**Remote-controlled tracked slope mower: product brief**

**Who needs it and why**
- Orchard and coffee growers, road authorities and solar-park operators mow steep banks where a person on foot or on a tractor is at risk. The operator should stand well away and steer by radio.

**Cutting**
- Cutting width 900 mm.
- Cutting height from 30 to 180 mm, set from the remote. The full change takes under 15 s.
- Coarse grass with hidden stones and stumps.
- Knife tips no faster than 96.5 m/s, the usual limit for rotary mowers.
- Knives at rest within 5 s of a stop command.
- A boot must not reach the knives.

**Moving**
- At least 3 km/h on the level.
- Climbs 25° continuously and crosses 40° without tipping.
- Stays where it is on a 40° bank when power fails.
- Its front may run into a trunk or post: 2,500 N at the middle.
- Radio range at least 300 m. It stops itself if the link is lost, and has a stop button on the machine.

**Working day**
- 2.5 hours between stops, ready again within minutes. There is no mains supply on site.
- Rain, dust, wet clippings and washing down.

**Size and mass**
- At most 1,550 mm long and 1,450 mm wide, for the trailer.
- At most 750 mm high at any cutting height, to pass under branches and solar panels.
- At most 420 kg.

**Making it**
- 200 a year.
- The maker is a small farm-machinery fabricator that cuts, welds and turns metal.
- It has no press tools or moulds, and it buys rough castings from a jobbing foundry.

The designer's answer:

## What the slope asks

I design for 360 kg, which weighs 3,530 N.

- **Climbing 25°**, with rolling resistance taken as a tenth of the load: 3,530 × (0.423 + 0.091) = 1,810 N at the tracks.
- **Standing on 40°:** 3,530 × 0.643 = 2,270 N.
- **Hitting a trunk:** 2,500 N, about what the tracks can push at a grip of 0.7.
- **Knife speed:** a 900 mm circle at the tip limit allows 2,050 rpm. An engine at 3,600 rpm therefore needs a reduction.

## Where the deck and the engine go

| Choice | Taken | Rejected, and why |
|---|---|---|
| Deck | between the tracks | ahead of them: a 920 mm deck plus 1,320 mm of track is 2,240 mm, over the 1,550 limit |
| Energy | petrol, 8 litres | battery only: 6 kW for 2.5 h is 15 kWh, or 375 kg of lead blocks at 40 Wh/kg, with no mains to refill them |
| Engine | rides on the deck | fixed to the frame: a cutter belt with only 179 mm between its shafts would have to follow 180 mm of lift |
| Track drive | electric, from a generator | belts or shafts from the engine would have to follow the same lift; cables simply hang in loops |
| Track motors | upright on worm reducers | in line with the axle: 306 mm each side leaves 148 mm of the 760 between the drive plates; upright ones leave about 540 and put the motors inside the control box |

The tracks run 1,140 mm apart. Two portals with leaning legs join their beams over the deck, and two rails join the portals. The control box closes the rear and the tank stands ahead of it.

## Tracks that hold on a bank

The sprocket has ten teeth at 60 mm pitch, so one turn moves the mower 600 mm at an effective radius of 95.5 mm.

- **Torque:** the climb needs 1,810 / 2 × 0.0955 = 86 N m a side. A 1.5 kW motor through 30:1 gives 107 N m rated and 215 peak.
- **Holding:** each motor has an 8 N m spring brake. Two give 2 × 8 × 30 / 0.0955 = 5,030 N, more than the mower weighs.
- **Bearings:** the sprocket overhangs, so two taper roller bearings in a cast housing carry its shaft. The shaft slides in the reducer, which takes torque only. A gusset braces each drive plate on its track beam.
- **Tension:** the idler's fork slides in the square spine tube and is set by an M16 rod. In reverse at peak torque both runs pull on it: 2 × 215 / 0.0955 = 4,500 N.

## Lifting a deck that carries its engine

Deck, engine and generator weigh about 1,350 N. The deck rises straight on two guide bars and hangs by links from four bell-crank levers (crank 90 mm, arm 155 mm).

- At the worst point the deck rises 2.56 mm per millimetre of actuator stroke, so each of the two actuators pushes 1,350 × 2.56 / 2 = 1,730 N. Each is rated at 3,000 N, and its self-locking screw holds without current.
- The range uses 93 of 100 mm of stroke. At 8 mm/s that takes 12 s.
- A cross shaft joins the rear levers. The engine's cowling reaches past the front pivots, so the front levers turn on stubs.
- Each actuator post stands 136 mm above its rail: 3,000 × 136 / 2,170 mm³ = 188 MPa, so it is S355.

## Knives, belt and clutch

A belt from 106 to 190 mm pulleys gives 2,010 rpm and 95 m/s at the tips. An electromagnetic clutch with a brake lets the engine run with the knives still. Two knives swing on hardened bolts, so a stump pushes them back. They are cranked down, which makes their edges the lowest point of the cutter.

Engine and clutch sit on one folded mount that slides to tighten the belt. The cutter gets 52 N m, but only about 36 while the generator delivers its full 3 kW.

## Materials and processes

At 200 a year without press tools, most pieces are cut and folded sheet or sawn tube.

| Pieces | Material | Process, and what it asks of the shape |
|---|---|---|
| Track beams, engine mount, guide brackets | S235 | laser and fold; inside radii near the sheet's thickness |
| Frame tubes | S235 | sawn; sleeves welded in where bolts would crush them |
| Deck shell, levers, posts, deck lugs | S355 | laser, the shell also folded; levers, roller posts and deck lugs drilled and tapped |
| Box, tank, belt guards | DC01, 1.5 and 2 mm | laser and fold |
| Sprocket, idler | ductile iron | sand cast, with draft; seats turned |
| Axle and spindle housings | cast iron | sand cast round a core; seats turned |
| Track rollers | PA6 | turned from rod; tolerance rings hold the bearings |
| Guide bars, stubs, sleeves | C45 | turned; bars also ground and chromed |
| Drive shafts, spindle, knife bolts | 42CrMo4 | turned, milled |
| Knives and carrier | wear steel 450 HB | laser; knives cranked and ground |

Bought: engine, generator, clutch, reducers, motors, actuators, tracks, bearings, belts, batteries, motor drivers and radio.

## Current, leads and the stop circuit

Four 12 V, 20 Ah blocks make the 48 V supply and a fifth starts the engine. The motors draw 70 A rated, through a 125 A fuse, a 100 A breaker and a contactor. The stop button's two contacts open the lift circuit and the contactor, clutch and starter circuit directly. The track brakes then close, the knives are braked and the ignition is earthed. A lost radio link drops the same relays. That stop runs through the firmware, so a separate watchdog timer on the control board drops them too if the firmware hangs. The antenna stands outside the steel box. Leads to the deck hang in free loops beside the tank and rise through two clips on the engine mount.

## Putting it together and keeping it running

1. Weld the frame; fit rollers, forks, idlers and axles.
2. Fit tank, box, motors and batteries.
3. Build the deck with its engine and cutter, and raise it into its guides from below.
4. Fit levers, links and actuators, then the bumper. Lever on the tracks with the idlers drawn back.

Six screws free the box's cover, and one nut frees each knife.

## Check against the brief

- **Cutting width 900 mm:** met by the knives' circle. The comb that lets grass in is 692 mm wide, so the outer 104 mm on each side is first bent under the skirts; a clean cut there is to be tested.
- **Cutting height 30 to 180 mm:** met, 20 to just under 200.
- **Height change under 15 s:** met at the rated speed, 12 s.
- **Tip speed:** met, 95 m/s, only as long as the governor holds the engine to 3,600 rpm; about 3,670 would reach the limit. Unloaded engines commonly run above their rated speed, so the no-load speed has to be set to 3,600, sealed and measured.
- **Knives at rest in 5 s:** to be tested; estimate 4 s.
- **Boot kept out:** missed. A comb with 32 mm slots guards the nose, but the rear outlet has only a rubber flap, and at the highest cut the skirts hang 195 mm above the ground. Barred foot guards must hang from the frame ahead of and behind the deck, so that they stay low when it rises, and ride up over the ground on runners: at the foot of a 25° bank a fixed one under the bumper, 280 mm ahead of the tracks' footing, would need 280 × 0.466 = 130 mm of clearance, which lets a boot in. Their gaps and ground clearance are to be tested with a boot, their runners on banks and stumps, and they may hold back tall grass.
- **3 km/h:** met, 3.6.
- **25° climb:** torque met, 107 N m against 86. At full speed the motors then draw 70 × 48 × 86 / 107 = 2,700 W of the generator's 3,000, so a long climb is to be tested, as is grip.
- **40° crossing:** tipping met. The centre of gravity would have to lie 644 / tan 40° = 767 mm up, above the whole machine. Grip, which falls short as in the next point, and the engine's oil supply at that tilt are to be tested. Wet-sump engines are usually released for less, so the engine's maker must first release this one, with its carburettor, for 40° across and 25° uphill, or another engine has to go in.
- **Holding on 40°:** brakes met; grip missed. It takes tan 40° = 0.84, and at the 0.7 assumed above the mower slides from 35°. The tracks need steel spikes, which scar the turf; their length, number and fixing in the treads have to be worked out, and the grip they give is to be tested.
- **2,500 N at the front:** met. On the guard plate's face the work lamp would stand 29 mm ahead of the bumper tube and take an upright trunk first. It sits 40 mm further back, on a bracket behind a cut-out in the plate, so its lens is 40 - 29 = 11 mm behind the tube's front, and its lead stays behind the plate. The tube holds: between its arms it sees 2,500 × 400 / 4 / 1,835 mm³ = 136 MPa, in S355, and 245 if spikes let the tracks push with the full 4,500 N of their peak torque.
- **2.5 h:** to be tested; about 3.2 h at an estimated 2.5 litres an hour. Refilling the tank takes minutes.
- **Radio:** receiver rated for 500 m; range, link-loss stop and watchdog to be tested on the machine. The stop button is met, on top of the box.
- **Size:** met, 1,360 × 1,290 mm against 1,550 × 1,450. Height is 592 mm with the deck down and 676 at the highest cut, under the 750 allowed.
- **Mass:** 360 kg as designed, against 420. The foot guards, spikes and the box's hoods or covers come on top and may add 60 at most; the complete machine is to be weighed.
- **Stones and stumps, weather and washing:** to be tested. The box's vents are IP54, which stops splashes but not a jet, and its fan grilles are open slots; both need hoods or covers for hosing down.

Three more weak spots remain. The tracks run outside the cut and flatten a 150 mm strip on each side; how cleanly the next pass cuts it is to be tested. The control board's firmware, watchdog and lift bridges are untried, and the radio stop runs through that firmware. The large blanks need their edges brushed before folding, which is not costed and has to be before release.

The model below doesn't have the foot guards, the spikes or the box's hoods or covers yet. It can't be released until all of these are in, the engine is released for the slopes, the edge brushing is costed and all the tests named above are passed.

design.py (build123d, millimetres) builds the pieces and their assembly, and ends with product, the parts list, where each made piece names the folder of its shop programs. Its other words: bodies: what moves as one, the first standing still; joins: how the copies of a body hold; joints: a tree, each at 0 in the pose drawn; loops: pins that close a linkage; couples: gears, screws, belts and cables; rolls: how it runs on the floor; cables: drawn only; order: each copy with the way it comes from, and how far; show: about six seconds of the product at work; along: threaded on before the wire is fixed; yearly: how many are made in a year; spec: the ratings, loads, sizes and flows of such a product; drives: what moves each axis; tools: tool points with their payload. Part 1 of 5:

FILE: design.py
"""Radio-controlled tracked slope mower, 900 mm cut. X forward, Y left, Z up; side -1 is the right."""

import math

from build123d import *


SIDES = (-1, 1)
UP, DOWN, FORE, AFT = (0, 0, 1), (0, 0, -1), (1, 0, 0), (-1, 0, 0)
LOW, HIGH = (Align.CENTER, Align.CENTER, Align.MIN), (Align.CENTER, Align.CENTER, Align.MAX)
CLEAR = {3: 3.4, 4: 4.5, 5: 5.5, 6: 6.6, 8: 9, 10: 11, 12: 13, 16: 17}  # clearance holes
PITCH = {3: 0.5, 4: 0.7, 5: 0.8, 6: 1, 8: 1.25, 10: 1.5, 12: 1.75, 16: 2}
CLINCH = {4: (5.4, 7.9, 2), 6: (8.7, 11, 4)}  # self-clinching nuts: hole, body, its height
LEAD_IN = 0.5
EDGE_BREAK = 0.3  # before coating, small laser-cut pieces are tumbled and large blanks are brushed; their edges are drawn square


def polar(r, degrees):
    return r * math.cos(math.radians(degrees)), r * math.sin(math.radians(degrees))


# Tracks
TRACK_Y, TRACK_W = 570, 150
TRACK_LINKS, CARCASS, TREAD_H, CORD = 47, 14, 16, 5.5  # 60 pitch; the steel cords lie CORD under the inner face
BAR_H, HORN_H, HORN_IN, HORN_OUT = 10, 24, 14, 24  # drive bars and guide horns
SPROCKET_X, SPROCKET_Z, SPROCKET_WRAP = -582, 212, 90
IDLER_X, IDLER_Z, IDLER_WRAP = 508, 222, 80
ROLLER_XS, ROLLER_Z, ROLLER_D = (-500, -220, 60, 340), 85, 110
TOP_ROLLER_X, TOP_ROLLER_Z, TOP_ROLLER_Y, TOP_ROLLER_D, TOP_ROLLER_W = -28, 252.5, 598, 100, 32
TRACK_WHEELS = [(SPROCKET_X, SPROCKET_Z, SPROCKET_WRAP), (ROLLER_XS[0], ROLLER_Z, ROLLER_D / 2), (ROLLER_XS[-1], ROLLER_Z, ROLLER_D / 2), (IDLER_X, IDLER_Z, IDLER_WRAP)]

# Running gear
BEARINGS = {"6202": (15, 35, 11), "6204": (20, 47, 14), "6205": (25, 52, 15), "6206": (30, 62, 16)}
ROLLER_W, ROLLER_WAIST_D, ROLLER_WAIST_W, ROLLER_BORE = 88, 58, 52, 40
SEAT_GRIP, IRON_GRIP = 0.08, 0.02  # a seat is so much tight: in nylon, and in iron (N7)
WAVE_H = 1  # in nylon, which swells when warm and wet, a corrugated tolerance ring keeps hold of each outer ring; drawn plain, as squeezed
WHEEL_PLAY = 1  # a wheel with its sleeves is so much narrower than its fork, which the axle bolt then draws in
IDLER_W, IDLER_HUB_D, IDLER_RIM_W, IDLER_BORE = 70, 72, 22, 45
TEETH, TOOTH_TIP_R, SPROCKET_T = 10, 103, 20
SPROCKET_HUB_D, SPROCKET_HUB_IN, SPROCKET_HUB_OUT = 62, 32, 20
TOP_ROLLER_DISH = 3
DRAFT = 2

# Track frames
BEAM_T, BEAM_R, BEAM_W, BEAM_TOP, BEAM_BOTTOM = 4, 5, 104, 165, 62
BEAM_SIDE = [(-538, BEAM_BOTTOM), (378, BEAM_BOTTOM), (378, 95), (285, 152), (285, BEAM_TOP), (-437, BEAM_TOP), (-437, 152), (-495, 152), (-538, 105)]
TUBE, RAIL_TUBE, SPINE_TUBE, LIGHT_TUBE = (40, 40, 3, 5), (40, 50, 3, 5), (50, 50, 4, 6), (30, 30, 2.5, 4)  # wide, high, wall, corner
SPINE_Z = BEAM_TOP + SPINE_TUBE[1] / 2
SPINE_TOP = BEAM_TOP + SPINE_TUBE[1]
PLATE = 10  # levers, lugs and drive plates
CRUSH_D, CRUSH_HOLE = 16, 16.2  # sleeves welded through the tubes where bolts pass, and dressed flush
POST_Y = 584  # middle of the top roller's post
FORK_X, FORK_GAP, CHEEK_T, SHANK_L = 420, 80, PLATE, 180
CHEEK_WINDOW, CHEEK_WINDOW_AT = 30, (-42, -10)
TENSION_Z, TENSION_LUG_X, TENSION_ROD_L = 238, 340, 130

# Upper frame
PORTAL_XS, RAIL_Y, RAIL_TOP, LEG_LEAN = (-412, 375), 395, 424, 8
RAIL_Z, PORTAL_Z = RAIL_TOP - RAIL_TUBE[1] / 2, RAIL_TOP - TUBE[1] / 2
RAIL_IN, RAIL_OUT = RAIL_Y - RAIL_TUBE[0] / 2, RAIL_Y + RAIL_TUBE[0] / 2
FRAME_REAR, FRAME_FRONT = PORTAL_XS[0] - TUBE[0] / 2, PORTAL_XS[1] + TUBE[0] / 2
OUTRIGGER_IN, OUTRIGGER_OUT = 390, TRACK_Y - SPINE_TUBE[0] / 2
LEG_L = (PORTAL_Z - BEAM_TOP - TUBE[1]) / math.cos(math.radians(LEG_LEAN))
MITRE = (90 - LEG_LEAN) / 2
DRIVE_Y = OUTRIGGER_IN - PLATE  # inner face of the drive plate
BEARER_X = -455
GUSSET_T, GUSSET_Z, GUSSET_XS = 6, 143, (-650, -490, -400)  # its rear end on the drive plate and on the track beam, and its front edge
GUARD_T, GUARD_X, GUARD_W, GUARD_BOTTOM, GUARD_KNEE, GUARD_FLANGE_X = 3, -675, 834, 125, 247, -623
ARCH_W, ARCH_TOP, ARCH_FOOT_W = 450, 196, 590
TIE_WRAP_X = 79
CLIP_XS, CLIP_T, CLIP_W, CLIP_GAP, LAMP_LEAD_D = (-174, 315), 1, 12, 8, 6
LAMP_LEAD_Y, LAMP_LEAD_Z = RAIL_Y - CLIP_GAP - LAMP_LEAD_D / 2, RAIL_TOP + CLIP_T + LAMP_LEAD_D / 2

# Track drives
REDUCER_W, WORM_OFFSET, WORM_RATIO, SPIGOT_D, REDUCER_PCD, REDUCER_H = 106, 63, 30, 80, 95, 80
REDUCER_Y = DRIVE_Y - REDUCER_W / 2
HOLLOW_L, HOLLOW_BORE = 112, 25
REDUCER_HOLES = [polar(REDUCER_PCD / 2, 45 + 90 * k) for k in range(4)]
MOTOR_X, MOTOR_Z, MOTOR_D, MOTOR_L, MOTOR_FLANGE, BRAKE_L = SPROCKET_X + WORM_OFFSET, SPROCKET_Z + REDUCER_H, 110, 160, 12, 40
MOTOR_HOLES = [polar(65, 45 + 90 * k) for k in range(4)]
HOUSING_L, HOUSING_D, HOUSING_FLANGE_D, HOUSING_FLANGE_T, HOUSING_PILOT, HOUSING_BORE = 145, 72, 115, 12, 6, 47
TAPER_D, TAPER_OD, TAPER_T, CUP_W = 30, 55, 17, 13  # bearing 32006
SHAFT_Y = REDUCER_Y + HOLLOW_L / 2 + 2  # the shaft's step stands clear of the reducer's hollow output, in which the shaft is free to slide
COLLAR_D, COLLAR_Y, SEAT_Y = 40, 522, TRACK_Y - SPROCKET_HUB_IN
SEAL_Y, SEAL_W = 526, 7
CIRCLIP_T, GROOVE_D, GROOVE_W, GROOVE_Z = 1.5, 28.6, 1.6, 3  # DIN 471; the groove lies GROOVE_Z from the step
SHIM_T, SHIM_Y = 2, SHAFT_Y + GROOVE_Z + CIRCLIP_T  # a pack of rings behind the circlip, chosen to leave the taper bearings 0.05 of end float
CUP_YS = (SHIM_Y + SHIM_T + TAPER_T, COLLAR_Y - TAPER_T)  # the housing's two shoulders
KEY_B, KEY_H, KEY_DEPTH, HUB_KEY_DEPTH = 8, 7, 4, 3.3  # DIN 6885
DRIVE_KEYS = [(REDUCER_Y, 50, HOLLOW_BORE), (563, 40, TAPER_D)]  # middle, length, shaft
END_WASHER_D, END_WASHER_T = 45, 6

# Deck lift
LEVER_XS, LEVER_Y = (-260, 201), 437.5  # pivots; the levers' inner faces
CRANK, CRANK_ANGLE, ARM, ARM_LEAD = 90, 11.5, 155, 52  # the arm hangs ARM_LEAD - CRANK_ANGLE under the level
CRANK_LIMITS = (-14, 50.6)  # cut heights 20 and 200
HANGER_L, LUG_BACK = 120, 64
PIVOT_D, PIVOT_FLATS, PIVOT_BUSH = 20, 15, (20, 26, 20, 32, 3)  # bushes: bore, outside, length, flange, its thickness
PIN_D, PIN_BUSH, PIN_HEAD_D, PIN_HEAD_T = 16, (16, 22, 16, 28, 3), 28, 3.5
RUN = 0.05  # play of a pin in its bush
BOSS_D, BOSS_IN, BOSS_OUT = 36, 372, 434
TIE_Y, EYE_D, TIE_LUG_T = 419, 32, 5
TIE_L = LEVER_XS[1] - LEVER_XS[0]
TIE_PIN_L, HANGER_FLOAT = 37, 1  # a hanger slides so far each way on its pins, as frame and deck are welded apart
HANGER_PIN_L = PIN_BUSH[2] + 2 * HANGER_FLOAT
POST_T, POST_W, POST_BOTTOM = 8, 42, 376
ANCHOR, ROD_EYE = (-371, 560), (-5, 551)  # the actuator's pins, x and z
ACTUATOR_PIN, ACTUATOR_EYE_W = 10, 40
GUIDE_Y, GUIDE_D, GUIDE_L, GUIDE_BUSH = 320, 25, 398, (25, 28, 16.5, 35, 1.5)
GUIDE_T, GUIDE_H, GUIDE_W, GUIDE_BOLT_X = 5, 80, 110, 36
GUIDE_PLAY = 0.6  # a bar leans on one bush only
GUIDE_SHIM_T, GUIDE_SHIMS, GUIDE_SLOT = 1, 3, 6  # each bracket is set to its bar: across by taking or adding shims, along by its slots
GUIDE_BACK = RAIL_IN - GUIDE_SHIMS * GUIDE_SHIM_T
SOCKET_D, SOCKET_BORE, SOCKET_H, RIB_T = 45, 24.5, 50, 8


def crank_end(angle):
    return polar(CRANK, 90 - angle)


def arm_end(angle):
    return polar(ARM, 180 + ARM_LEAD - angle)


def lug_z(angle):
    """Height of the deck's pins at a crank angle."""
    x, z = arm_end(angle)
    return RAIL_Z + z - math.sqrt(HANGER_L**2 - (x + LUG_BACK) ** 2)


def actuator_length(angle):
    (x, z), (x0, z0) = crank_end(angle), crank_end(CRANK_ANGLE)
    return math.dist(ANCHOR, (ROD_EYE[0] + x - x0, ROD_EYE[1] + z - z0))


# Deck
CUT_W, CUT_LOW, DECK_X, DECK_DEPTH = 900, 20, 85, 70
DECK_Z = CUT_LOW + DECK_DEPTH + lug_z(CRANK_ANGLE) - lug_z(CRANK_LIMITS[0])  # its top face
LUG_H = lug_z(CRANK_ANGLE) - DECK_Z
DECK_T, DECK_R, DECK_HALF, SKIRT_H, CORNER_GAP = 4, 4, 460, DECK_DEPTH + 5, 0.3  # the steel reaches 5 under the knives; its corners are welded shut
NOSE_X, NOSE_HALF, NOSE_LAND = 525, 372, 6  # the nose passes between the front legs, and keeps its flaps out of the knives' reach
COMB_SLOTS, COMB_PITCH, COMB_W, OPENING_TOP = 12, 60, 32, -38  # grass enters through a comb that stops a foot
OUTLET_Y, OUTLET_W = 332, 220  # clippings leave between the tracks, from the rear left corner
FLAP_W, FLAP_T, FLAP_TOP, FLAP_SCREWS, FLAP_SCREW_Z, STRIP_T, STRIP_H = 242, 5, -10, (-90, 0, 90), -22, 3, 24
NOSE_FLAP_YS = [k * (FLAP_W + 3) for k in (-1, 0, 1)]
DECK_BEAM, BEAM_LEAD = (40, 30, 3, 5), 33  # the front beam lies BEAM_LEAD ahead of its lugs' pins, clear of the spindle
DECK_BEAM_XS = (LEVER_XS[0] - LUG_BACK, LEVER_XS[1] - LUG_BACK + BEAM_LEAD)

# Cutter
KNIFE_T, KNIFE_PIVOT, KNIFE_W, BEVEL, LAND = 6, 300, 64, 25, 0.5
KNIFE_L = CUT_W / 2 - KNIFE_PIVOT  # its tip is an arc about its pivot, so it clears the deck by 6 however it swings
KNIFE_DROP, KNIFE_KNEE, KNIFE_BEND, KNIFE_R, KNIFE_EDGE_X = 10, 48, 15, 24, 92  # it is cranked down, so that its edge is the lowest point of the cutter
JOURNAL_D, JOURNAL_L, KNIFE_PILOT, KNIFE_HEAD_D, KNIFE_HEAD_T, KNIFE_FLATS, KNIFE_BOLT_L = 28, KNIFE_T + 0.6, 20, 44, 5, 36, 36
PILOT_CHAMFER = 0.8
CARRIER_Z = KNIFE_DROP + KNIFE_T + 0.5 - DECK_DEPTH  # its underside, from the deck's top
HUB_L, HUB_D, HUB_FLANGE_D, HUB_FLANGE_T, HUB_FACE_D = 32, 50, 98, 12, 40
HUB_HOLES = [polar(38, 45 + 90 * k) for k in range(4)]
SPINDLE_D, SPINDLE_OD, SPINDLE_BEARING_W = BEARINGS["6206"]
SPINDLE_ZS = (CARRIER_Z + HUB_L, 57)  # the outer faces of its two bearings, from the deck's top
SPINDLE_COLLAR_D, SPINDLE_BORE, SPINDLE_FLOAT, SPINDLE_KEY_L, SPINDLE_LIP = 37, 54, 0.3, 25, 6
SPINDLE_GRIP = 0.01  # its bearing seats are k6
PAD_HALF = DECK_BEAM_XS[1] - DECK_BEAM[0] / 2 - DECK_X

# Engine, clutch and generator
CUTTER_C, CUTTER_ANGLE, CUTTER_BELT_Z, CUTTER_PULLEY_DS = 178.6, 214, 70, (106, 190)  # belt 832 long; 3600 rpm give 2010 at the spindle and 95 m/s at the tips
ENGINE_RPM, ENGINE_TORQUE, CUTTER_RATIO = 3600, (30, 36), CUTTER_PULLEY_DS[1] / CUTTER_PULLEY_DS[0]
CRANK_AT = Vector(polar(CUTTER_C, CUTTER_ANGLE))
BELT_C, BELT_ANGLE, PULLEY_DS, PULLEY_W = 270, 98, (125, 100), 20  # the generator's drive
GENERATOR_AT, GENERATOR_EAR, GENERATOR_TRAVEL = polar(BELT_C, BELT_ANGLE), 76, (-20, 25)  # in to fit its belt, and out to take it up
MOUNT_T, MOUNT_H, MOUNT_XS, MOUNT_YS, MOUNT_FOOT, MOUNT_TRAVEL = 5, 120, (-300, 130), (-225, 255), 68, (-15, 20)  # the whole mount slides to tighten the cutter's belt
MOUNT_BOLTS = [(x, y) for x in (MOUNT_XS[0] - 38, MOUNT_XS[1] + 38) for y in (-180, 210)]
JACK_X, JACK_Z = MOUNT_XS[1] + MOUNT_FOOT + 20, 25
BELT_GUARD_H, BELT_GUARD_LAP, BELT_GUARD_SCREW, BELT_GUARD_ZS, CLUTCH_LEAD_Z = 100, 26, 14, (50, 92), 36
LOOM_DS, LOOM_GAP = (16, 14), 13  # the leads to the deck pass through a clip on each side, under the belt guard's upper rear screw: four on the right, two on the left
LOOP_X, LOOP_LEAD, LOOP_OUT, LOOP_H = -400, 12, 34, 52  # each turns outward into a loop that takes up the deck's travel, and comes back LOOP_H above the deck
ENGINE_Z = DECK_Z + MOUNT_H
ENGINE_HOLES = [polar(127, 45 + 90 * k) for k in range(4)]  # vertical-shaft engine, 10 inch bolt circle
CRANK_D, CRANK_KEY, CRANK_L, CRANK_STEP, CRANK_THREAD, CRANK_BOLT_L = 25.4, 6.35, 80.2, 18, 11.11, 44.45  # 1 inch shaft, 7/16-20 UNF
BELT_Z = MOUNT_H - CRANK_STEP - PULLEY_W / 2
CLUTCH_D, CLUTCH_GAP_Z, CLUTCH_HUB_END, CLUTCH_END, CLUTCH_PIN_R = 132, -68, -92, -100, 104  # heights from the engine's mounting face
CLUTCH_PIN = CRANK_AT + Vector(polar(CLUTCH_PIN_R, CUTTER_ANGLE))

# Control box
SHEET, SHEET_R = 2, 2
BOX_REAR, BOX_FRONT, BOX_Y, BOX_BOTTOM, BOX_TOP, BOX_KNEE, BOX_RIDGE = -647, -447, 415, 265, 556, 459, -560
FLOOR_Z, WALL_X = BOX_BOTTOM + SHEET, BOX_FRONT - SHEET  # inner faces
SLOPE = math.degrees(math.atan2(BOX_TOP - BOX_KNEE, BOX_RIDGE - BOX_REAR))
PANEL = Plane((BOX_REAR, 0, BOX_KNEE), (0, -1, 0), (polar(1, SLOPE + 90)[0], 0, polar(1, SLOPE + 90)[1]))  # x to the right, y up the slope
PANEL_ROW, BUTTON_XS, METER_X, BREAKER_X, PANEL_HOLE = 67, (81, 158, 235, 312), -41, -155, 22.3
BREAKER_W, BREAKER_NOSE, BREAKER_SCREW = 54, 45, 31
METER_W, METER_H = 45, 26
STOP_AT = (-504, -342, BOX_TOP)
COVER_SCREW_YS, COVER_REAR_Z, COVER_FRONT_Z = (-364, 0, 364), 283, 541
NOTCH_XS, NOTCH_Y = (-624, -459), 268  # the reducers rise through the floor, under two pans
PAN_Y, PAN_TOP, PAN_HOLE, COLLAR_W, COLLAR_T, COLLAR_GRIP = 256, 296, 116, 132, 6, 1  # a foam collar seals each pan round its motor's flange
VENT_W, VENT_H, VENT_AT = 200, 60, (112, 490)  # the fans draw their air through two filters in the front wall, behind the electrics plate
FLOOR_BOLT, TAB_BOLT, TAB_T = (-632, 235), (-466, 323), 4
TAB_PLAY = 0.5  # each tab stands so far off the box, which is lowered between them after coating; its bolt then draws it in
FAN_AT, FAN_PITCH, GRILLE_SLOTS = (-564, 410), 71.5, 16
FAN_HOLES = [(u * FAN_PITCH / 2, v * FAN_PITCH / 2) for u in SIDES for v in SIDES]
LAMP_X, LAMP_Y, LAMP_Z, LAMP_STUD, GROMMET_AT = -626, 441, 414, 38, (-596, 335)
GLANDS = {"starter plus": (-256, 362), "starter minus": (-224, 362), "engine": (-256, 322), "clutch": (-224, 322), "generator plus": (256, 362), "generator minus": (224, 362),
          "right actuator": (-296, 512), "left actuator": (296, 512), "work lamp": (-384, 452)}  # y and z

# Electrics
BATTERY, BATTERY_X, BATTERY_Z = (181, 77, 167), -546, FLOOR_Z + SHEET
BATTERY_PITCH, BATTERY_PLAY = BATTERY[1], 3  # blocks are sold 1 to 2 over their size: foam pads above, beside and in front of them take that up
BATTERY_YS = [k * BATTERY_PITCH for k in range(-2, 3)]  # the first, on the right, starts the engine
PAD_T, PAD_SQUEEZE, PAD_DROP, CUSHION_Z, CRADLE_H = 10, 3.5, 100, 330, 10
STRAP_X, STRAP_W, STRAP_Y, STRAP_BOLT_Y = -572, 30, BATTERY_YS[-1] + BATTERY[1] / 2 + PAD_T - PAD_SQUEEZE, 230
STRAP_T, STRAP_R = 5, 5  # the strap presses the blocks down, and holds them sideways on a slope
STRAP_H = SHEET + BATTERY[2] + PAD_T - PAD_SQUEEZE  # its underside, from the floor
HATCH_YS = (20, 200)  # the rear lip is cut down here, and the batteries slide out
UNIT_X, UNIT_Y, UNIT_SCREW = -522, 227, 15  # contactor and converter on the floor
BUFFER_H, SHELF_T, SHELF_W, SHELF_H, SHELF_Z = 15, 3, 530, 92, 497
SHELF = Plane((WALL_X - BUFFER_H - SHELF_T, 0, SHELF_Z), (0, -1, 0), AFT)  # the electrics plate's rear face; x to the right, y up
BUFFER_HOLES = [(u * 253, v * 26) for u in SIDES for v in SIDES]
DRIVER_X, DRIVER_HOLES = 174, [(u * 61, v * 30) for u in SIDES for v in SIDES]
FUSE_X, FUSE_HOLES = 91, [(0, v * 35) for v in SIDES]
ANTENNA_AT, ANTENNA_L, SMA_D, SMA_L = (-345, 514), 76, 6.35, 10  # y and z on the front wall; SMA socket, 1/4-36 UNS
BOARD_W, BOARD_H, BOARD_T, STANDOFF_L = 150, 86, 1.6, 12
BOARD_HOLES = [(u * 70, v * 38) for u in SIDES for v in SIDES]
SOCKET_ROW, ENGINE_SOCKET_H = 35, 8.5
SOCKETS = {name: (u, v * SOCKET_ROW) for v, row in (
    (1, {"left driver": -57, "left fan": -43, "left lamp": -32, "panel": -17, "receiver": -1, "work lamp": 12, "right lamp": 32, "right fan": 43, "right driver": 57}),
    (-1, {"left actuator": -54, "right actuator": -29, "stop": -7, "supply": 13, "contactor": 28, "clutch": 39, "engine": 55})) for name, u in row.items()}

# Fuel tank, 8 litres
TANK_T, TANK_R, TANK_L, TANK_W, TANK_H, TANK_Z = 1.5, 3, 112, 424, 178, 328
TANK_X = PORTAL_XS[0] + TUBE[0] / 2 + TANK_L / 2
TANK_BOLT_X, TANK_BOLT_Y, FILLER_Y, TAP_Y, VENT_VALVE_Y = PORTAL_XS[0], 150, 140, 0, -50
TANK_BUSH = (10, 14, 22, 3)  # bore, hole, flange, its thickness

# Front guard
PIPE_D, PIPE_WALL, PIPE_R = 33.7, 2.6, 70
BUMPER_X, BUMPER_Z, BUMPER_HALF, BUMPER_BEND, BUMPER_TAIL = 642, 395, 535, 45, 95
HOOP_TOP, HOOP_HALF, HOOP_FOOT = 548, 122, 305
ARM_Y, FOOT_T, FOOT_BOLT = 200, 6, 38
STAY_Y, STAY_L = 222, 140
SHIELD_T, WORK_LAMP_Y, WORK_LAMP_Z, WORK_LEAD = SHEET, 101, 470, (-60, 423)
WORK_LAMP_X, WORK_LAMP_HOLE = 603, (242, 56)  # the lamp's back, so that its lens stays 11 behind the bumper's front; the guard plate's cut-out


# ---------------------------------------------------------------- shapes used throughout

def on(at, z, x=None):
    """A place with its z axis, and its x axis if that matters."""
    return Location(Plane(at, x or (UP if abs(Vector(z).X) > 0.99 else FORE), z))


def out(s):
    return (0, s, 0)


def band(circles, grow=0):
    """The taut line round circles (x, y, r) that follow each other anticlockwise; it starts where it meets the first."""
    rings = [(Vector(x, y), r + grow) for x, y, r in circles]
    normals = [math.degrees(math.atan2((b - a).Y, (b - a).X) - math.acos((ra - rb) / (b - a).length)) for (a, ra), (b, rb) in zip(rings, rings[1:] + rings[:1])]
    edges = []
    for k, (centre, r) in enumerate(rings):
        start, turn, (ahead, r_ahead) = normals[k - 1], (normals[k] - normals[k - 1]) % 360, rings[(k + 1) % len(rings)]
        edges.append(Edge.make_three_point_arc(*(centre + Vector(polar(r, start + f * turn)) for f in (0, 0.5, 1))))
        edges.append(Edge.make_line(centre + Vector(polar(r, normals[k])), ahead + Vector(polar(r_ahead, normals[k]))))
    return Wire(edges)


def hull(*circles):
    return Face(band(circles))


def folded(line, t, r):
    """The section of a folded sheet: one face follows line, the metal lies on its left, and r is the inside radius."""
    points = [Vector(*p) for p in line]
    ways = [(b - a).normalized() for a, b in zip(points, points[1:])]
    lefts = [Vector(-w.Y, w.X) for w in ways]
    other = [p + (a + b) * (t / (1 + a.dot(b))) for p, a, b in zip(points, lefts[:1] + lefts, lefts + lefts[-1:])]
    section = Face(Wire.make_polygon(other + points[::-1]))
    for k in range(1, len(points) - 1):
        outer, inner = (points[k], other[k]) if ways[k - 1].cross(ways[k]).Z > 0 else (other[k], points[k])
        for corner, radius in ((inner, r), (outer, r + t)):
            section = section.fillet_2d(radius, [section.vertices().sort_by_distance(corner)[0]])
    return section if section.normal_at().Z > 0 else -section


def box_section(w, h, wall, r):
    with BuildSketch() as section:
        RectangleRounded(w, h, r)
        RectangleRounded(w - 2 * wall, h - 2 * wall, r - wall, mode=Mode.SUBTRACT)
    return section.sketch


def rims(builder, *spots):
    """The round edges of a turned piece at (diameter, z)."""
    return [e for e in builder.edges().filter_by(GeomType.CIRCLE) for d, z in spots if abs(2 * e.radius - d) < 0.005 and abs(e.arc_center.Z - z) < 0.005]


def corners(sketch, *spots):
    return [sketch.vertices().sort_by_distance((*spot, 0))[0] for spot in spots]


def travel_slot(travel, width):
    """A slot along x for a bolt at the origin that moves from one end of travel to the other."""
    with BuildSketch() as slot:
        with Locations((sum(travel) / 2, 0)):
            SlotCenterToCenter(travel[1] - travel[0], width)
    return slot.sketch


# ---------------------------------------------------------------- frame

def make_track_beam():
    half = BEAM_W / 2
    with BuildPart() as beam:
        with BuildSketch(Plane.YZ):
            add(folded([(half, BEAM_BOTTOM), (half, BEAM_TOP), (-half, BEAM_TOP), (-half, BEAM_BOTTOM)], BEAM_T, BEAM_R))
        extrude(amount=600, both=True)
        with BuildSketch(Plane.XZ) as side:
            Polygon(*BEAM_SIDE, align=None)
            fillet(corners(side, *BEAM_SIDE[:3], *BEAM_SIDE[-2:]), 12)
            with Locations(*[(x, ROLLER_Z) for x in ROLLER_XS]):
                Circle(CLEAR[12] / 2, mode=Mode.SUBTRACT)
        extrude(amount=BEAM_W, both=True, mode=Mode.INTERSECT)
    return beam.part


def make_spine():
    with BuildPart() as spine:
        with BuildSketch(Plane.YZ.offset(FRAME_REAR)):
            add(box_section(*SPINE_TUBE))
        extrude(amount=FRAME_FRONT - FRAME_REAR)
    return spine.part


def make_outrigger():
    with BuildPart() as outrigger:
        with BuildSketch():
            add(box_section(*TUBE))
        extrude(amount=OUTRIGGER_OUT - OUTRIGGER_IN)
    return outrigger.part


def make_leg():
    """Hangs from its mitre with the cross member; +y is outboard."""
    top, foot = math.tan(math.radians(MITRE)) * TUBE[1], math.tan(math.radians(LEG_LEAN)) * TUBE[1]
    with BuildPart() as leg:
        with BuildSketch():
            add(box_section(*TUBE))
        extrude(amount=LEG_L + TUBE[1], both=True)
        with BuildSketch(Plane.YZ):
            Polygon((-TUBE[1], -top), (-TUBE[1], foot - LEG_L), (TUBE[1], -foot - LEG_L), (TUBE[1], top), align=None)
        extrude(amount=TUBE[0], both=True, mode=Mode.INTERSECT)
    return leg.part


def cross_member(holes):
    cut = math.tan(math.radians(MITRE)) * TUBE[1]
    with BuildPart() as member:
        with BuildSketch(Plane.XZ):
            add(box_section(*TUBE))
        extrude(amount=RAIL_Y + TUBE[1], both=True)
        with BuildSketch(Plane.YZ):
            Polygon((cut - RAIL_Y, -TUBE[1]), (RAIL_Y - cut, -TUBE[1]), (RAIL_Y + cut, TUBE[1]), (-RAIL_Y - cut, TUBE[1]), align=None)
        extrude(amount=TUBE[0], both=True, mode=Mode.INTERSECT)
        with Locations(*holes):
            Cylinder(CRUSH_HOLE / 2, 2 * TUBE[0], mode=Mode.SUBTRACT)
    return member.part


def make_rear_cross_member():
    return cross_member([on((0, s * TANK_BOLT_Y, 0), UP) for s in SIDES])


def make_front_cross_member():
    return cross_member([on((0, s * ARM_Y + u * FOOT_BOLT, 0), FORE) for s in SIDES for u in SIDES])


def make_crush_sleeve():
    return ring(CLEAR[10], CRUSH_D, TUBE[0])


def make_rail():
    with BuildPart() as rail:
        with BuildSketch(Plane.YZ.offset(FRAME_REAR + TUBE[0])):
            add(box_section(*RAIL_TUBE))
        extrude(amount=FRAME_FRONT - FRAME_REAR - 2 * TUBE[0])
        with BuildSketch(Plane.XZ):
            with Locations(*[(x, 0) for x in LEVER_XS]):
                Circle(BOSS_D / 2 + 0.1)
            with Locations(*[(u * GUIDE_BOLT_X, 0) for u in SIDES]):
                Circle(CRUSH_HOLE / 2)
        extrude(amount=RAIL_TUBE[0], both=True, mode=Mode.SUBTRACT)
        with Locations(*[(x, 0) for x in CLIP_XS]):
            Cylinder(5 / 2, RAIL_TUBE[1], align=LOW, mode=Mode.SUBTRACT)
    return rail.part


def tube_boss(d, bore, length):
    with BuildPart() as boss:
        Cylinder(d / 2, length, align=LOW)
        Cylinder(bore / 2, length, align=LOW, mode=Mode.SUBTRACT)
        chamfer(boss.edges().filter_by(GeomType.CIRCLE), LEAD_IN)
    return boss.part


def make_pivot_boss():
    return tube_boss(BOSS_D, PIVOT_BUSH[1], BOSS_OUT - BOSS_IN)


def make_actuator_post():
    foot = POST_BOTTOM - ANCHOR[1] + 4
    with BuildPart() as post:
        with BuildSketch(Plane.XZ):
            add(hull((-13, foot, 4), (POST_W - 21, foot, 4), (0, 0, 17.5)))
            Circle(ACTUATOR_PIN / 2 + 0.1, mode=Mode.SUBTRACT)
        extrude(amount=POST_T / 2, both=True)
    return post.part


def make_drive_plate():
    """About the sprocket's axis; its rear edge follows the inside of the rear guard."""
    rear, front, top, knee = GUARD_X + GUARD_T - SPROCKET_X, FRAME_REAR + TUBE[0] - SPROCKET_X, BOX_BOTTOM - GUARD_T - SPROCKET_Z, GUARD_KNEE - 5 - SPROCKET_Z
    with BuildPart() as plate:
        with BuildSketch(Plane.XZ) as outline:
            Polygon((rear, -75), (front, -75), (front, -3), (front - TUBE[0], top), (rear + 30, top), (rear, knee), align=None)
            fillet(outline.vertices(), 5)
            Circle(SPIGOT_D / 2, mode=Mode.SUBTRACT)
            with Locations(*REDUCER_HOLES):
                Circle(CLEAR[8] / 2, mode=Mode.SUBTRACT)
        extrude(amount=PLATE / 2, both=True)
    return plate.part


def make_drive_gusset():
    """Braces the drive plate, at y = 0, on the track beam against the track's pull."""
    (rear, knee, front), reach = GUSSET_XS, TRACK_Y - BEAM_W / 2 - OUTRIGGER_IN
    with BuildPart() as gusset:
        with BuildSketch():
            Polygon((rear, 0), (front, 0), (front, reach), (knee, reach), (rear, 12), align=None)
        extrude(amount=GUSSET_T / 2, both=True)
    return gusset.part


def make_box_bearer():
    with BuildPart() as bearer:
        with BuildSketch(Plane.XZ):
            add(box_section(*TUBE))
        extrude(amount=DRIVE_Y, both=True)
    return bearer.part


def make_rear_guard():
    with BuildPart() as guard:
        with BuildSketch(Plane.XZ):
            add(folded([(GUARD_FLANGE_X, BOX_BOTTOM), (BOX_REAR - 1, BOX_BOTTOM), (GUARD_X, GUARD_KNEE), (GUARD_X, GUARD_BOTTOM)], GUARD_T, GUARD_T))
        extrude(amount=GUARD_W / 2, both=True)
        with BuildSketch(Plane.YZ.offset(GUARD_X)) as arch:
            Polygon((-ARCH_FOOT_W / 2, GUARD_BOTTOM), (ARCH_FOOT_W / 2, GUARD_BOTTOM), (ARCH_W / 2, ARCH_TOP), (-ARCH_W / 2, ARCH_TOP), align=None)
            fillet(arch.vertices().group_by(Axis.Y)[-1], 50)
        extrude(amount=GUARD_T, mode=Mode.SUBTRACT)
        with BuildSketch(Plane.XY.offset(BOX_BOTTOM)):
            with Locations(*[(FLOOR_BOLT[0], s * FLOOR_BOLT[1]) for s in SIDES]):
                Circle(CLEAR[8] / 2)
        extrude(amount=-GUARD_T, mode=Mode.SUBTRACT)
    return guard.part


def upright_lug(half, height, r, hole):
    """A plate that stands on z = 0, with an eye."""
    with BuildPart() as lug:
        with BuildSketch(Plane.XZ):
            add(hull((2 - half, 2, 2), (half - 2, 2, 2), (0, height, r)))
            with Locations((0, height)):
                Circle(hole / 2, mode=Mode.SUBTRACT)
        extrude(amount=PLATE / 2, both=True)
    return lug.part


def make_roller_post():
    return upright_lug(32, TOP_ROLLER_Z - SPINE_TOP, 18, 10)


def make_tension_lug():
    return upright_lug(21, TENSION_Z - SPINE_TOP, 19, CLEAR[16])


def make_box_tab():
    reach = FRAME_REAR - TAB_BOLT[0]
    with BuildPart() as tab:
        with BuildSketch(Plane.XZ):
            add(hull((0, 0, 15), (reach - 1, -21, 1), (reach - 1, 21, 1)))
            Circle(CLEAR[8] / 2, mode=Mode.SUBTRACT)
        extrude(amount=TAB_T / 2, both=True)
    return tab.part


# ---------------------------------------------------------------- running gear

def make_fork_shank():
    with BuildPart() as shank:
        with BuildSketch(Plane.YZ):
            add(box_section(*TUBE))
        extrude(amount=-SHANK_L)
    return shank.part


def make_fork_base():
    half, rod = FORK_GAP / 2 + CHEEK_T + 4, TENSION_Z - SPINE_Z
    with BuildPart() as base:
        with BuildSketch(Plane.YZ):
            add(hull((4 - half, -22, 4), (half - 4, -22, 4), (half - 4, 42, 4), (0, rod, 20), (4 - half, 42, 4)))
            with Locations((0, rod)):
                Circle(16 / 2, mode=Mode.SUBTRACT)
        extrude(amount=PLATE)
    return base.part


def make_fork_cheek():
    root = FORK_X + PLATE - IDLER_X + 1
    with BuildPart() as cheek:
        with BuildSketch(Plane.XZ):
            add(hull((root, -54, 1), (root + 24, -50, 5), (0, 0, 24), (-34, 14, 10), (root, 9, 1)))
            Circle(CLEAR[12] / 2, mode=Mode.SUBTRACT)
            with Locations(CHEEK_WINDOW_AT):
                Circle(CHEEK_WINDOW / 2, mode=Mode.SUBTRACT)
        extrude(amount=CHEEK_T / 2, both=True)
    return cheek.part


def make_bottom_roller():
    _, od, width = BEARINGS["6204"]
    seat, half = od + 2 * WAVE_H - SEAT_GRIP, ROLLER_W / 2
    with BuildPart() as roller:
        Cylinder(ROLLER_D / 2, ROLLER_W)
        with BuildSketch(Plane.XZ):  # the guide horns pass through the waist
            with Locations((ROLLER_WAIST_D / 2, 0)):
                Rectangle(ROLLER_D, ROLLER_WAIST_W, align=(Align.MIN, Align.CENTER))
        revolve(axis=Axis.Z, mode=Mode.SUBTRACT)
        Cylinder(ROLLER_BORE / 2, ROLLER_W, mode=Mode.SUBTRACT)
        with Locations(*[(0, 0, u * (half - width / 2)) for u in SIDES]):
            Cylinder(seat / 2, width, mode=Mode.SUBTRACT)
        chamfer(rims(roller, (ROLLER_D, half), (ROLLER_D, -half)), 2)
        chamfer(rims(roller, (seat, half), (seat, -half)), LEAD_IN)
    return roller.part


def make_top_roller():
    _, od, width = BEARINGS["6202"]
    seat, face = od + 2 * WAVE_H - SEAT_GRIP, TOP_ROLLER_W - TOP_ROLLER_DISH
    with BuildPart() as roller:
        Cylinder(TOP_ROLLER_D / 2, TOP_ROLLER_W, align=LOW)
        fillet(roller.edges().filter_by(GeomType.CIRCLE), 5)
        with Locations((0, 0, face)):
            Cone(30, 30 + 2 * TOP_ROLLER_DISH, TOP_ROLLER_DISH, align=LOW, mode=Mode.SUBTRACT)
        Cylinder(30 / 2, TOP_ROLLER_W, align=LOW, mode=Mode.SUBTRACT)
        with Locations((0, 0, 0), (0, 0, face - width)):
            Cylinder(seat / 2, width, align=LOW, mode=Mode.SUBTRACT)
        chamfer(rims(roller, (seat, 0), (seat, face)), LEAD_IN)
    return roller.part


def make_idler():
    _, od, width = BEARINGS["6205"]
    seat, half, rim = od - IRON_GRIP, IDLER_W / 2, IDLER_WRAP - BAR_H
    lean = math.tan(math.radians(DRAFT))
    with BuildPart() as idler:
        with BuildSketch(Plane.XZ) as section:
            root = (IDLER_HUB_D / 2 + (half - IDLER_RIM_W / 2) * lean, IDLER_RIM_W / 2)
            Polygon((0, 0), (rim, 0), (rim, IDLER_RIM_W / 2), root, (IDLER_HUB_D / 2, half), (0, half), align=None)
            fillet(corners(section, root), 5)
            mirror(about=Plane.XZ)
        revolve(axis=Axis.Z)
        Cylinder(IDLER_BORE / 2, IDLER_W, mode=Mode.SUBTRACT)
        with Locations(*[(0, 0, u * (half - width / 2)) for u in SIDES]):
            Cylinder(seat / 2, width, mode=Mode.SUBTRACT)
        chamfer(rims(idler, (seat, half), (seat, -half)), LEAD_IN)
    return idler.part


def sleeve(d, length, collar_d, collar_t, bore):
    """A collared sleeve that a bolt clamps; the collar lies under z = 0."""
    with BuildPart() as piece:
        Cylinder(d / 2, length, align=LOW)
        Cylinder(collar_d / 2, collar_t, align=HIGH)
        chamfer(rims(piece, (d, length), (collar_d, -collar_t)), LEAD_IN)
        Cylinder(bore / 2, 3 * length + collar_t, mode=Mode.SUBTRACT)
    return piece.part


def make_roller_sleeve():
    return sleeve(BEARINGS["6204"][0] + 0.01, ROLLER_W / 2, 27, (BEAM_W - ROLLER_W - WHEEL_PLAY) / 2 - BEAM_T, 12.5)


def make_idler_sleeve():
    return sleeve(BEARINGS["6205"][0] + 0.01, IDLER_W / 2, 32, (FORK_GAP - IDLER_W - WHEEL_PLAY) / 2, 12.5)


def make_top_sleeve():
    return sleeve(BEARINGS["6202"][0] + 0.01, TOP_ROLLER_W - TOP_ROLLER_DISH, 21, TOP_ROLLER_Y - POST_Y - PLATE / 2, 10.5)


def sprocket_teeth():
    """The toothed disc, with a gap on the x axis."""
    root, step = (SPROCKET_WRAP - BAR_H) / math.cos(math.radians(7)), 360 / TEETH
    flank = [(root, 7), (SPROCKET_WRAP + 1, 10), (TOOTH_TIP_R, 15.5)]  # radius, and degrees from the gap's middle
    with BuildSketch() as disc:
        Polygon(*[polar(r, k * step + a) for k in range(TEETH) for r, a in flank + [(r, step - a) for r, a in flank[::-1]]], align=None)
    return disc.sketch


def make_sprocket():
    lean = math.tan(math.radians(DRAFT))
    with BuildPart() as sprocket:
        extrude(sprocket_teeth(), amount=SPROCKET_T / 2, both=True, taper=DRAFT)
        with BuildSketch(Plane.XZ):
            r = SPROCKET_HUB_D / 2
            Polygon((0, -SPROCKET_HUB_IN), (r, -SPROCKET_HUB_IN), (r, -SPROCKET_T / 2 - 4), (r + 4, -SPROCKET_T / 2), (r + 4, SPROCKET_T / 2),
                    (r + 6 * lean, SPROCKET_T / 2 + 4), (r, SPROCKET_HUB_OUT), (0, SPROCKET_HUB_OUT), align=None)
        revolve(axis=Axis.Z)
        Cylinder(TAPER_D / 2, 3 * SPROCKET_HUB_IN, mode=Mode.SUBTRACT)
        chamfer(rims(sprocket, (TAPER_D, -SPROCKET_HUB_IN), (TAPER_D, SPROCKET_HUB_OUT)), 1)
        Box(TAPER_D / 2 + HUB_KEY_DEPTH, KEY_B, 3 * SPROCKET_HUB_IN, align=(Align.MIN, Align.CENTER, Align.CENTER), mode=Mode.SUBTRACT)
    return sprocket.part


def make_axle_housing():
    """Its flange seats on z = 0; the pilot enters the drive plate."""
    inner_seat, outer_seat = (y - OUTRIGGER_IN for y in CUP_YS)
    root, pilot, seat = (HOUSING_D / 2 + 2.5, HOUSING_FLANGE_T), SPIGOT_D - 0.05, TAPER_OD - IRON_GRIP
    with BuildPart() as housing:
        with BuildSketch(Plane.XZ) as section:
            Polygon((0, -HOUSING_PILOT), (pilot / 2, -HOUSING_PILOT), (pilot / 2, 0), (HOUSING_FLANGE_D / 2, 0), (HOUSING_FLANGE_D / 2, HOUSING_FLANGE_T), root,
                    (HOUSING_D / 2 - 1, HOUSING_L), (0, HOUSING_L), align=None)
            fillet(corners(section, root), 2)
        revolve(axis=Axis.Z)
        Cylinder(HOUSING_BORE / 2, 3 * HOUSING_L, mode=Mode.SUBTRACT)
        with Locations((0, 0, inner_seat)):
            Cylinder(seat / 2, HOUSING_L, align=HIGH, mode=Mode.SUBTRACT)
        with Locations((0, 0, outer_seat)):
            Cylinder(seat / 2, HOUSING_L, align=LOW, mode=Mode.SUBTRACT)
        chamfer(rims(housing, (seat, -HOUSING_PILOT), (seat, HOUSING_L), (pilot, -HOUSING_PILOT)), 1)
        with Locations(*REDUCER_HOLES):
            Cylinder(CLEAR[8] / 2, HOUSING_FLANGE_T, align=LOW, mode=Mode.SUBTRACT)
    return housing.part


END_THREAD, END_DRILL = 24, 30  # depth of a shaft's tapped end, and of its core hole


def tapped_end(d):
    """The room of a blind tapped hole that goes down from z = 0."""
    core = (d - PITCH[d]) / 2
    with BuildPart() as room:
        with BuildSketch(Plane.XZ):
            Polygon((0, 0), (0, -END_DRILL - core * math.tan(math.radians(31))), (core, -END_DRILL), (core, -END_THREAD), (d / 2, -END_THREAD), (d / 2, 0), align=None)
        revolve(axis=Axis.Z)
    return room.part


SHAFT_RELIEF = [(TAPER_D + 0.4, 25), (TAPER_D - 0.4, 27), (TAPER_D - 0.4, COLLAR_Y - SHAFT_Y - 22), (TAPER_D + 0.4, COLLAR_Y - SHAFT_Y - 20)]  # diameter, z


def make_drive_shaft():
    """z = 0 is the step toward the reducer; the nose stops 2 short, so that the end bolt draws the sprocket tight."""
    tail, collar, seat, nose = -HOLLOW_L, COLLAR_Y - SHAFT_Y, SEAT_Y - SHAFT_Y, TRACK_Y + SPROCKET_HUB_OUT - 2 - SHAFT_Y
    steps = [(HOLLOW_BORE - 0.06, tail, 0), (TAPER_D + 0.02, 0, collar), (COLLAR_D, collar, seat), (TAPER_D - 0.03, seat, nose)]
    with BuildPart() as shaft:
        for d, start, end in steps:
            with Locations((0, 0, start)):
                Cylinder(d / 2, end - start, align=LOW)
        chamfer(rims(shaft, (steps[0][0], tail), (COLLAR_D, collar), (COLLAR_D, seat), (steps[3][0], nose)), 1)
        chamfer(rims(shaft, (steps[1][0], 0)), LEAD_IN)
        with BuildSketch(Plane.XZ):  # relieved between the bearings' seats
            Polygon(*[(d / 2, z) for d, z in SHAFT_RELIEF], align=None)
            with Locations((GROOVE_D / 2, GROOVE_Z)):
                Rectangle(TAPER_D - GROOVE_D, GROOVE_W, align=Align.MIN)
        revolve(axis=Axis.Z, mode=Mode.SUBTRACT)
        with Locations((0, 0, nose)):
            add(tapped_end(10), mode=Mode.SUBTRACT)
        for y, length, d in DRIVE_KEYS:
            with BuildSketch(Plane((d / 2 - KEY_DEPTH, 0, y - SHAFT_Y), UP, FORE)):
                SlotOverall(length, KEY_B)
            extrude(amount=KEY_H, mode=Mode.SUBTRACT)
    return shaft.part


def make_end_washer():
    with BuildPart() as washer:
        with BuildSketch():
            Circle(END_WASHER_D / 2)
            Circle(11.5 / 2, mode=Mode.SUBTRACT)
        extrude(amount=END_WASHER_T)
    return washer.part


# ---------------------------------------------------------------- deck lift

def make_lever():
    crank, arm = crank_end(CRANK_ANGLE), arm_end(CRANK_ANGLE)
    with BuildPart() as lever:
        with BuildSketch(Plane.XZ):
            add(hull((0, 0, 30), (*crank, 20)))
            add(hull((0, 0, 30), (*arm, 18)))
            with Locations(crank):
                Circle(10.5 / 2, mode=Mode.SUBTRACT)
            with Locations(arm):
                Circle(10 / 2, mode=Mode.SUBTRACT)
        extrude(amount=PLATE / 2, both=True)
        with BuildSketch(Plane.XZ):  # driven by the shaft's two flats
            Circle(PIVOT_D / 2 + 0.1)
            Rectangle(PIVOT_FLATS + 0.25, 2 * PIVOT_D, mode=Mode.INTERSECT)
        extrude(amount=PLATE, both=True, mode=Mode.SUBTRACT)
    return lever.part


SHAFT_END = LEVER_Y + PLATE - 0.5
STUB_HEAD_Y, STUB_HEAD_D, STUB_HEAD_T = BOSS_IN - PIVOT_BUSH[4] - 0.5, 30, 5


def lever_seat():
    """What is cut from a shaft's end at z = 0: two flats and a tapped hole."""
    with BuildPart() as cut:
        with Locations(*[(u * (PIVOT_FLATS + 10) / 2, 0, 0) for u in SIDES]):
            Box(10, PIVOT_D, SHAFT_END - LEVER_Y, align=HIGH)
        add(tapped_end(8))
    return cut.part


def make_cross_shaft():
    with BuildPart() as shaft:
        Cylinder((PIVOT_D - RUN) / 2, 2 * SHAFT_END)
        chamfer(shaft.edges().filter_by(GeomType.CIRCLE), LEAD_IN)
        with Locations(on((0, 0, SHAFT_END), UP), on((0, 0, -SHAFT_END), DOWN)):
            add(lever_seat(), mode=Mode.SUBTRACT)
    return shaft.part


def make_lever_stub():
    length = SHAFT_END - STUB_HEAD_Y
    with BuildPart() as stub:
        Cylinder((PIVOT_D - RUN) / 2, length, align=LOW)
        Cylinder(STUB_HEAD_D / 2, STUB_HEAD_T, align=HIGH)
        chamfer(rims(stub, (PIVOT_D - RUN, length), (STUB_HEAD_D, -STUB_HEAD_T)), LEAD_IN)
        with Locations((0, 0, length)):
            add(lever_seat(), mode=Mode.SUBTRACT)
    return stub.part


COPE_LAND = 8  # a coped tube ends so far from the middle of what it meets


def make_tie_tube():
    with BuildPart() as tube:
        with BuildSketch(Plane.YZ.offset(COPE_LAND)):
            add(box_section(*LIGHT_TUBE))
        extrude(amount=TIE_L - 2 * COPE_LAND)
        with Locations(on((0, 0, 0), out(1)), on((TIE_L, 0, 0), out(1))):
            Cylinder(EYE_D / 2, 2 * LIGHT_TUBE[0], mode=Mode.SUBTRACT)
    return tube.part


def make_tie_eye():
    return tube_boss(EYE_D, PIN_BUSH[1], LIGHT_TUBE[0])


def make_tie_lug():
    """About the actuator's rod pin."""
    foot = RAIL_Z + crank_end(CRANK_ANGLE)[1] - ROD_EYE[1]
    with BuildPart() as lug:
        with BuildSketch(Plane.XZ):
            add(hull((-24, foot + 6, 4), (14, foot + 6, 4), (0, 0, 15)))
            add(hull((-46, foot + 6, 4), (-5, foot + 6, 4), (-5, -20, 4), (-72, -24, 5)))
            Circle(ACTUATOR_PIN / 2 + 0.1, mode=Mode.SUBTRACT)
        extrude(amount=TIE_LUG_T / 2, both=True)
    return lug.part


def make_tie_pin():
    return sleeve(PIN_D - RUN, TIE_PIN_L, PIN_HEAD_D, PIN_HEAD_T, 10.2)


def make_hanger():
    with BuildPart() as hanger:
        with BuildSketch():
            with Locations((HANGER_L / 2, 0)):
                SlotCenterToCenter(HANGER_L, 42)
            with Locations((0, 0), (HANGER_L, 0)):
                Circle(PIN_BUSH[1] / 2, mode=Mode.SUBTRACT)
        extrude(amount=PLATE)
    return hanger.part


def make_hanger_pin():
    return sleeve(PIN_D - RUN, HANGER_PIN_L, PIN_HEAD_D, PIN_HEAD_T, 10.2)


def make_guide_bracket():
    """About the guide bar; its back, at +y, is bolted to the rail."""
    back, half, nose = GUIDE_BACK - GUIDE_Y, GUIDE_H / 2, 24
    with BuildPart() as bracket:
        with BuildSketch(Plane.YZ):
            add(folded([(-nose, -half), (back, -half), (back, half), (-nose, half)], GUIDE_T, GUIDE_T))
        extrude(amount=GUIDE_W / 2, both=True)
        with BuildSketch() as plan:
            Polygon((-GUIDE_W / 2, back), (-GUIDE_W / 2, 20), (-24, -nose), (24, -nose), (GUIDE_W / 2, 20), (GUIDE_W / 2, back), align=None)
            fillet(plan.vertices().group_by(Axis.Y)[0], 10)
            Circle(GUIDE_BUSH[1] / 2, mode=Mode.SUBTRACT)
        extrude(amount=GUIDE_H, both=True, mode=Mode.INTERSECT)
        with BuildSketch(Plane.XZ.offset(-back)):
            with Locations(*[(u * GUIDE_BOLT_X, 0) for u in SIDES]):
                SlotCenterToCenter(GUIDE_SLOT, CLEAR[10])
        extrude(amount=GUIDE_T, mode=Mode.SUBTRACT)
    return bracket.part


def make_guide_shim():
    with BuildPart() as shim:
        with BuildSketch():
            RectangleRounded(GUIDE_W, 40, 4)
            with Locations(*[(u * GUIDE_BOLT_X, 0) for u in SIDES]):
                Circle(CLEAR[10] / 2, mode=Mode.SUBTRACT)
        extrude(amount=GUIDE_SHIM_T)
    return shim.part


def make_guide_bar():
    with BuildPart() as bar:
        Cylinder((GUIDE_D - GUIDE_PLAY) / 2, GUIDE_L, align=LOW)
        chamfer(bar.edges().filter_by(GeomType.CIRCLE), 1)
        with Locations(on((0, 0, 0), DOWN)):
            add(tapped_end(12), mode=Mode.SUBTRACT)
    return bar.part


def make_guide_socket():
    return tube_boss(SOCKET_D, SOCKET_BORE, SOCKET_H)

def deck_rib(beam_x):
    """From a socket to a deck beam. Two hold each guide bar upright against the pull of the slanted hangers."""
    near, far = SOCKET_D / 2, abs(beam_x) - DECK_BEAM[0] / 2
    with BuildPart() as rib:
        with BuildSketch(Plane.XZ):
            Polygon((near, 0), (far, 0), (far, DECK_BEAM[1] - 5), (near + 40, SOCKET_H - 5), (near, SOCKET_H - 5), align=None)
        extrude(amount=RIB_T / 2, both=True)
    return rib.part


def make_deck_rib():
    return deck_rib(DECK_BEAM_XS[0])


def make_short_deck_rib():
    return deck_rib(DECK_BEAM_XS[1])


# ---------------------------------------------------------------- deck and cutter, about the spindle at the deck's top

CHEEK_END = NOSE_HALF * math.sqrt(2) - (DECK_HALF - DECK_T)  # along a front diagonal, from its middle to the nose's cheek


def skirts(inset, gap=0):
    """Each folded side, anticlockwise from the nose: its angle, its distance, and its two ends along it, at an inset from its outer face."""
    square, mitre, nose = DECK_HALF - inset - gap, (DECK_HALF - inset) * math.tan(math.radians(22.5)) - gap, NOSE_HALF + NOSE_LAND
    ends = {45: (CHEEK_END, mitre), 90: (-mitre, square), 180: (-square, mitre), 225: (-mitre, mitre), 270: (-mitre, mitre), 315: (-mitre, -CHEEK_END)}
    return [(0, NOSE_X, -nose, nose), *[(angle, DECK_HALF, *span) for angle, span in ends.items()]]


def beside(angle, off, along):
    return Vector(off, along).rotate(Axis.Z, angle)


def make_deck_shell():
    inset, nose = DECK_T + DECK_R, NOSE_HALF + NOSE_LAND
    (_, _, right, left), *sides = skirts(inset)
    relief = [beside(45, nose * math.sqrt(2) - CHEEK_END + DECK_T, CHEEK_END - DECK_T), beside(45, DECK_HALF - inset - DECK_T, CHEEK_END - DECK_T),
              beside(45, DECK_HALF - inset - DECK_T, CHEEK_END)]
    with BuildPart() as shell:
        with BuildSketch():
            Polygon((NOSE_X - inset, right), (NOSE_X - inset, left), *relief, *[beside(angle, off - inset, start) for angle, off, start, _ in sides],
                    beside(315, DECK_HALF - inset, -CHEEK_END), *[(p.X, -p.Y) for p in relief[::-1]], align=None)
            Circle(SPIGOT_D / 2 + 1, mode=Mode.SUBTRACT)
            for spots, d in (([*MOUNT_BOLTS, CLUTCH_PIN], CLEAR[10]), ([(-DECK_X, s * GUIDE_Y) for s in SIDES], CLEAR[12])):
                with Locations(*spots):
                    Circle(d / 2, mode=Mode.SUBTRACT)
        extrude(amount=-DECK_T)
        for (angle, off, start, end), (_, _, wall_start, wall_end) in zip(skirts(inset, 1), skirts(DECK_T, CORNER_GAP)):
            with BuildSketch(Plane(beside(angle, 0, end), beside(angle, 1, 0), beside(angle, 0, -1))):
                add(folded([(off, -SKIRT_H), (off, 0), (off - inset - 2, 0)], DECK_T, DECK_R))
            extrude(amount=end - start)
            with Locations(Location(beside(angle, off, wall_start), angle) * Pos(0, 0, -inset)):  # under the bend the walls meet at the corners
                Box(DECK_T, wall_end - wall_start, SKIRT_H - inset, align=(Align.MAX, Align.MIN, Align.MAX))
        with BuildSketch(Plane.YZ.offset(NOSE_X - DECK_T)):
            with Locations((0, -SKIRT_H)):
                with GridLocations(COMB_PITCH, 0, COMB_SLOTS, 1):
                    RectangleRounded(COMB_W, 2 * (SKIRT_H + OPENING_TOP), 10)
        with BuildSketch(Plane.YZ.offset(-DECK_HALF)):
            with Locations((OUTLET_Y, -SKIRT_H)):
                RectangleRounded(OUTLET_W, 2 * (SKIRT_H + OPENING_TOP), 10)
        extrude(amount=DECK_T, mode=Mode.SUBTRACT)
        with Locations(*[place * Pos(u, 0) for place in FLAPS for u in FLAP_SCREWS]):
            Cylinder(CLEAR[6] / 2, DECK_T, align=HIGH, mode=Mode.SUBTRACT)
    return shell.part


# The nose's flaps hang inside the comb, which backs them against stones; the outlet's hangs outside.
FLAPS = [on((x, y, FLAP_SCREW_Z), AFT, out(-1)) for x, y in (*[(NOSE_X - DECK_T, y) for y in NOSE_FLAP_YS], (-DECK_HALF, OUTLET_Y))]


def make_nose_cheek():
    rear, front = beside(45, DECK_HALF - DECK_T, CHEEK_END).X, NOSE_X - DECK_T
    with BuildPart() as cheek:
        with BuildSketch(Plane.XZ) as outline:
            Polygon((rear, -SKIRT_H), (front, -SKIRT_H), (front, -DECK_T), (rear, -DECK_T), align=None)
            fillet(corners(outline, (front, -DECK_T)), DECK_R + 1)
        extrude(amount=DECK_T / 2, both=True)
    return cheek.part


def make_deck_beam():
    with BuildPart() as beam:
        with BuildSketch(Plane.XZ):
            add(box_section(*DECK_BEAM))
        extrude(amount=LEVER_Y, both=True)
    return beam.part


def make_deck_lug():
    """Shuts the end of a deck beam that lies under its eye, or BEAM_LEAD ahead of it."""
    toe = BEAM_LEAD + DECK_BEAM[0] / 2 + 4
    with BuildPart() as lug:
        with BuildSketch(Plane.XZ):
            add(hull((-36, 2, 2), (toe, 2, 2), (toe - 4, DECK_BEAM[1], 6), (0, LUG_H, 19)))
            with Locations((0, LUG_H)):
                Circle(10 / 2, mode=Mode.SUBTRACT)
        extrude(amount=PLATE / 2, both=True)
    return lug.part


def make_jack_lug():
    return upright_lug(28, JACK_Z, 18, 12)


def make_spindle_pad():
    with BuildPart() as pad:
        with BuildSketch():
            RectangleRounded(2 * PAD_HALF, 2 * PAD_HALF + 60, 10)
            Circle(SPIGOT_D / 2 + 0.2, mode=Mode.SUBTRACT)
            with Locations(*REDUCER_HOLES):
                Circle(8 / 2, mode=Mode.SUBTRACT)
        extrude(amount=PLATE)
    return pad.part


def make_flap():
    """About its middle screw."""
    with BuildPart() as flap:
        with BuildSketch():
            with Locations((0, (FLAP_TOP - SKIRT_H) / 2 - FLAP_SCREW_Z)):
                RectangleRounded(FLAP_W, SKIRT_H + FLAP_TOP, 4)
            with Locations(*[(u, 0) for u in FLAP_SCREWS]):
                Circle(CLEAR[6] / 2, mode=Mode.SUBTRACT)
        extrude(amount=FLAP_T)
    return flap.part


def make_flap_strip():
    with BuildPart() as strip:
        with BuildSketch():
            RectangleRounded(FLAP_W, STRIP_H, 4)
            with Locations(*[(u, 0) for u in FLAP_SCREWS]):
                Circle(CLEAR[6] / 2, mode=Mode.SUBTRACT)
        extrude(amount=STRIP_T)
    return strip.part


def make_engine_mount():
    (rear, front), (right, left) = MOUNT_XS, MOUNT_YS
    with BuildPart() as mount:
        with BuildSketch(Plane.XZ.offset(-left)):
            add(folded([(front + MOUNT_FOOT, MOUNT_T), (front, MOUNT_T), (front, MOUNT_H), (rear, MOUNT_H), (rear, MOUNT_T), (rear - MOUNT_FOOT, MOUNT_T)], MOUNT_T, MOUNT_T))
        extrude(amount=left - right)
        with BuildSketch():
            with Locations(CRANK_AT):
                Circle(45)
                with Locations(*ENGINE_HOLES):
                    Circle(CLEAR[10] / 2)
                with Locations(Location(GENERATOR_AT, BELT_ANGLE)):
                    add(travel_slot(GENERATOR_TRAVEL, 30))
                    with Locations(*[(0, u * GENERATOR_EAR) for u in SIDES]):
                        add(travel_slot(GENERATOR_TRAVEL, CLEAR[10]))
            with Locations(*[Location(spot, CUTTER_ANGLE - 180) for spot in MOUNT_BOLTS]):
                add(travel_slot(MOUNT_TRAVEL, CLEAR[10]))
        extrude(amount=MOUNT_H, mode=Mode.SUBTRACT)
        with Locations(*[on((x, y, z), FORE) for x in MOUNT_XS for y in (right + BELT_GUARD_SCREW, left - BELT_GUARD_SCREW) for z in BELT_GUARD_ZS]):
            Cylinder(5 / 2, 2 * MOUNT_T, mode=Mode.SUBTRACT)
    return mount.part


def belt_guard(s):
    """Shuts the open side s of the engine mount, whose edge lies on y = 0, and steps over the front deck beam."""
    rear, front = MOUNT_XS
    step = DECK_BEAM_XS[1] - DECK_BEAM[0] / 2 - DECK_X + MOUNT_TRAVEL[0]
    with BuildPart() as guard:
        with BuildSketch(Plane.XY.offset(MOUNT_H / 2)):
            add(folded([(rear, -s * BELT_GUARD_LAP), (rear, s * SHEET_R), (front, s * SHEET_R), (front, -s * BELT_GUARD_LAP)][::s], SHEET, SHEET_R))
        extrude(amount=BELT_GUARD_H / 2, both=True)
        with BuildSketch(Plane.XZ):
            with Locations((front, 0)):
                RectangleRounded(2 * (front - step), 2 * (DECK_BEAM[1] + 3), 5)
            if s < 0:
                with Locations((CRANK_AT.X, CLUTCH_LEAD_Z)):
                    Circle(12 / 2)
        extrude(amount=BELT_GUARD_LAP, both=True, mode=Mode.SUBTRACT)
        with Locations(*[on((x, -s * BELT_GUARD_SCREW, z), FORE) for x in MOUNT_XS for z in BELT_GUARD_ZS]):
            Cylinder(CLEAR[5] / 2, 2 * SHEET, mode=Mode.SUBTRACT)
    return guard.part
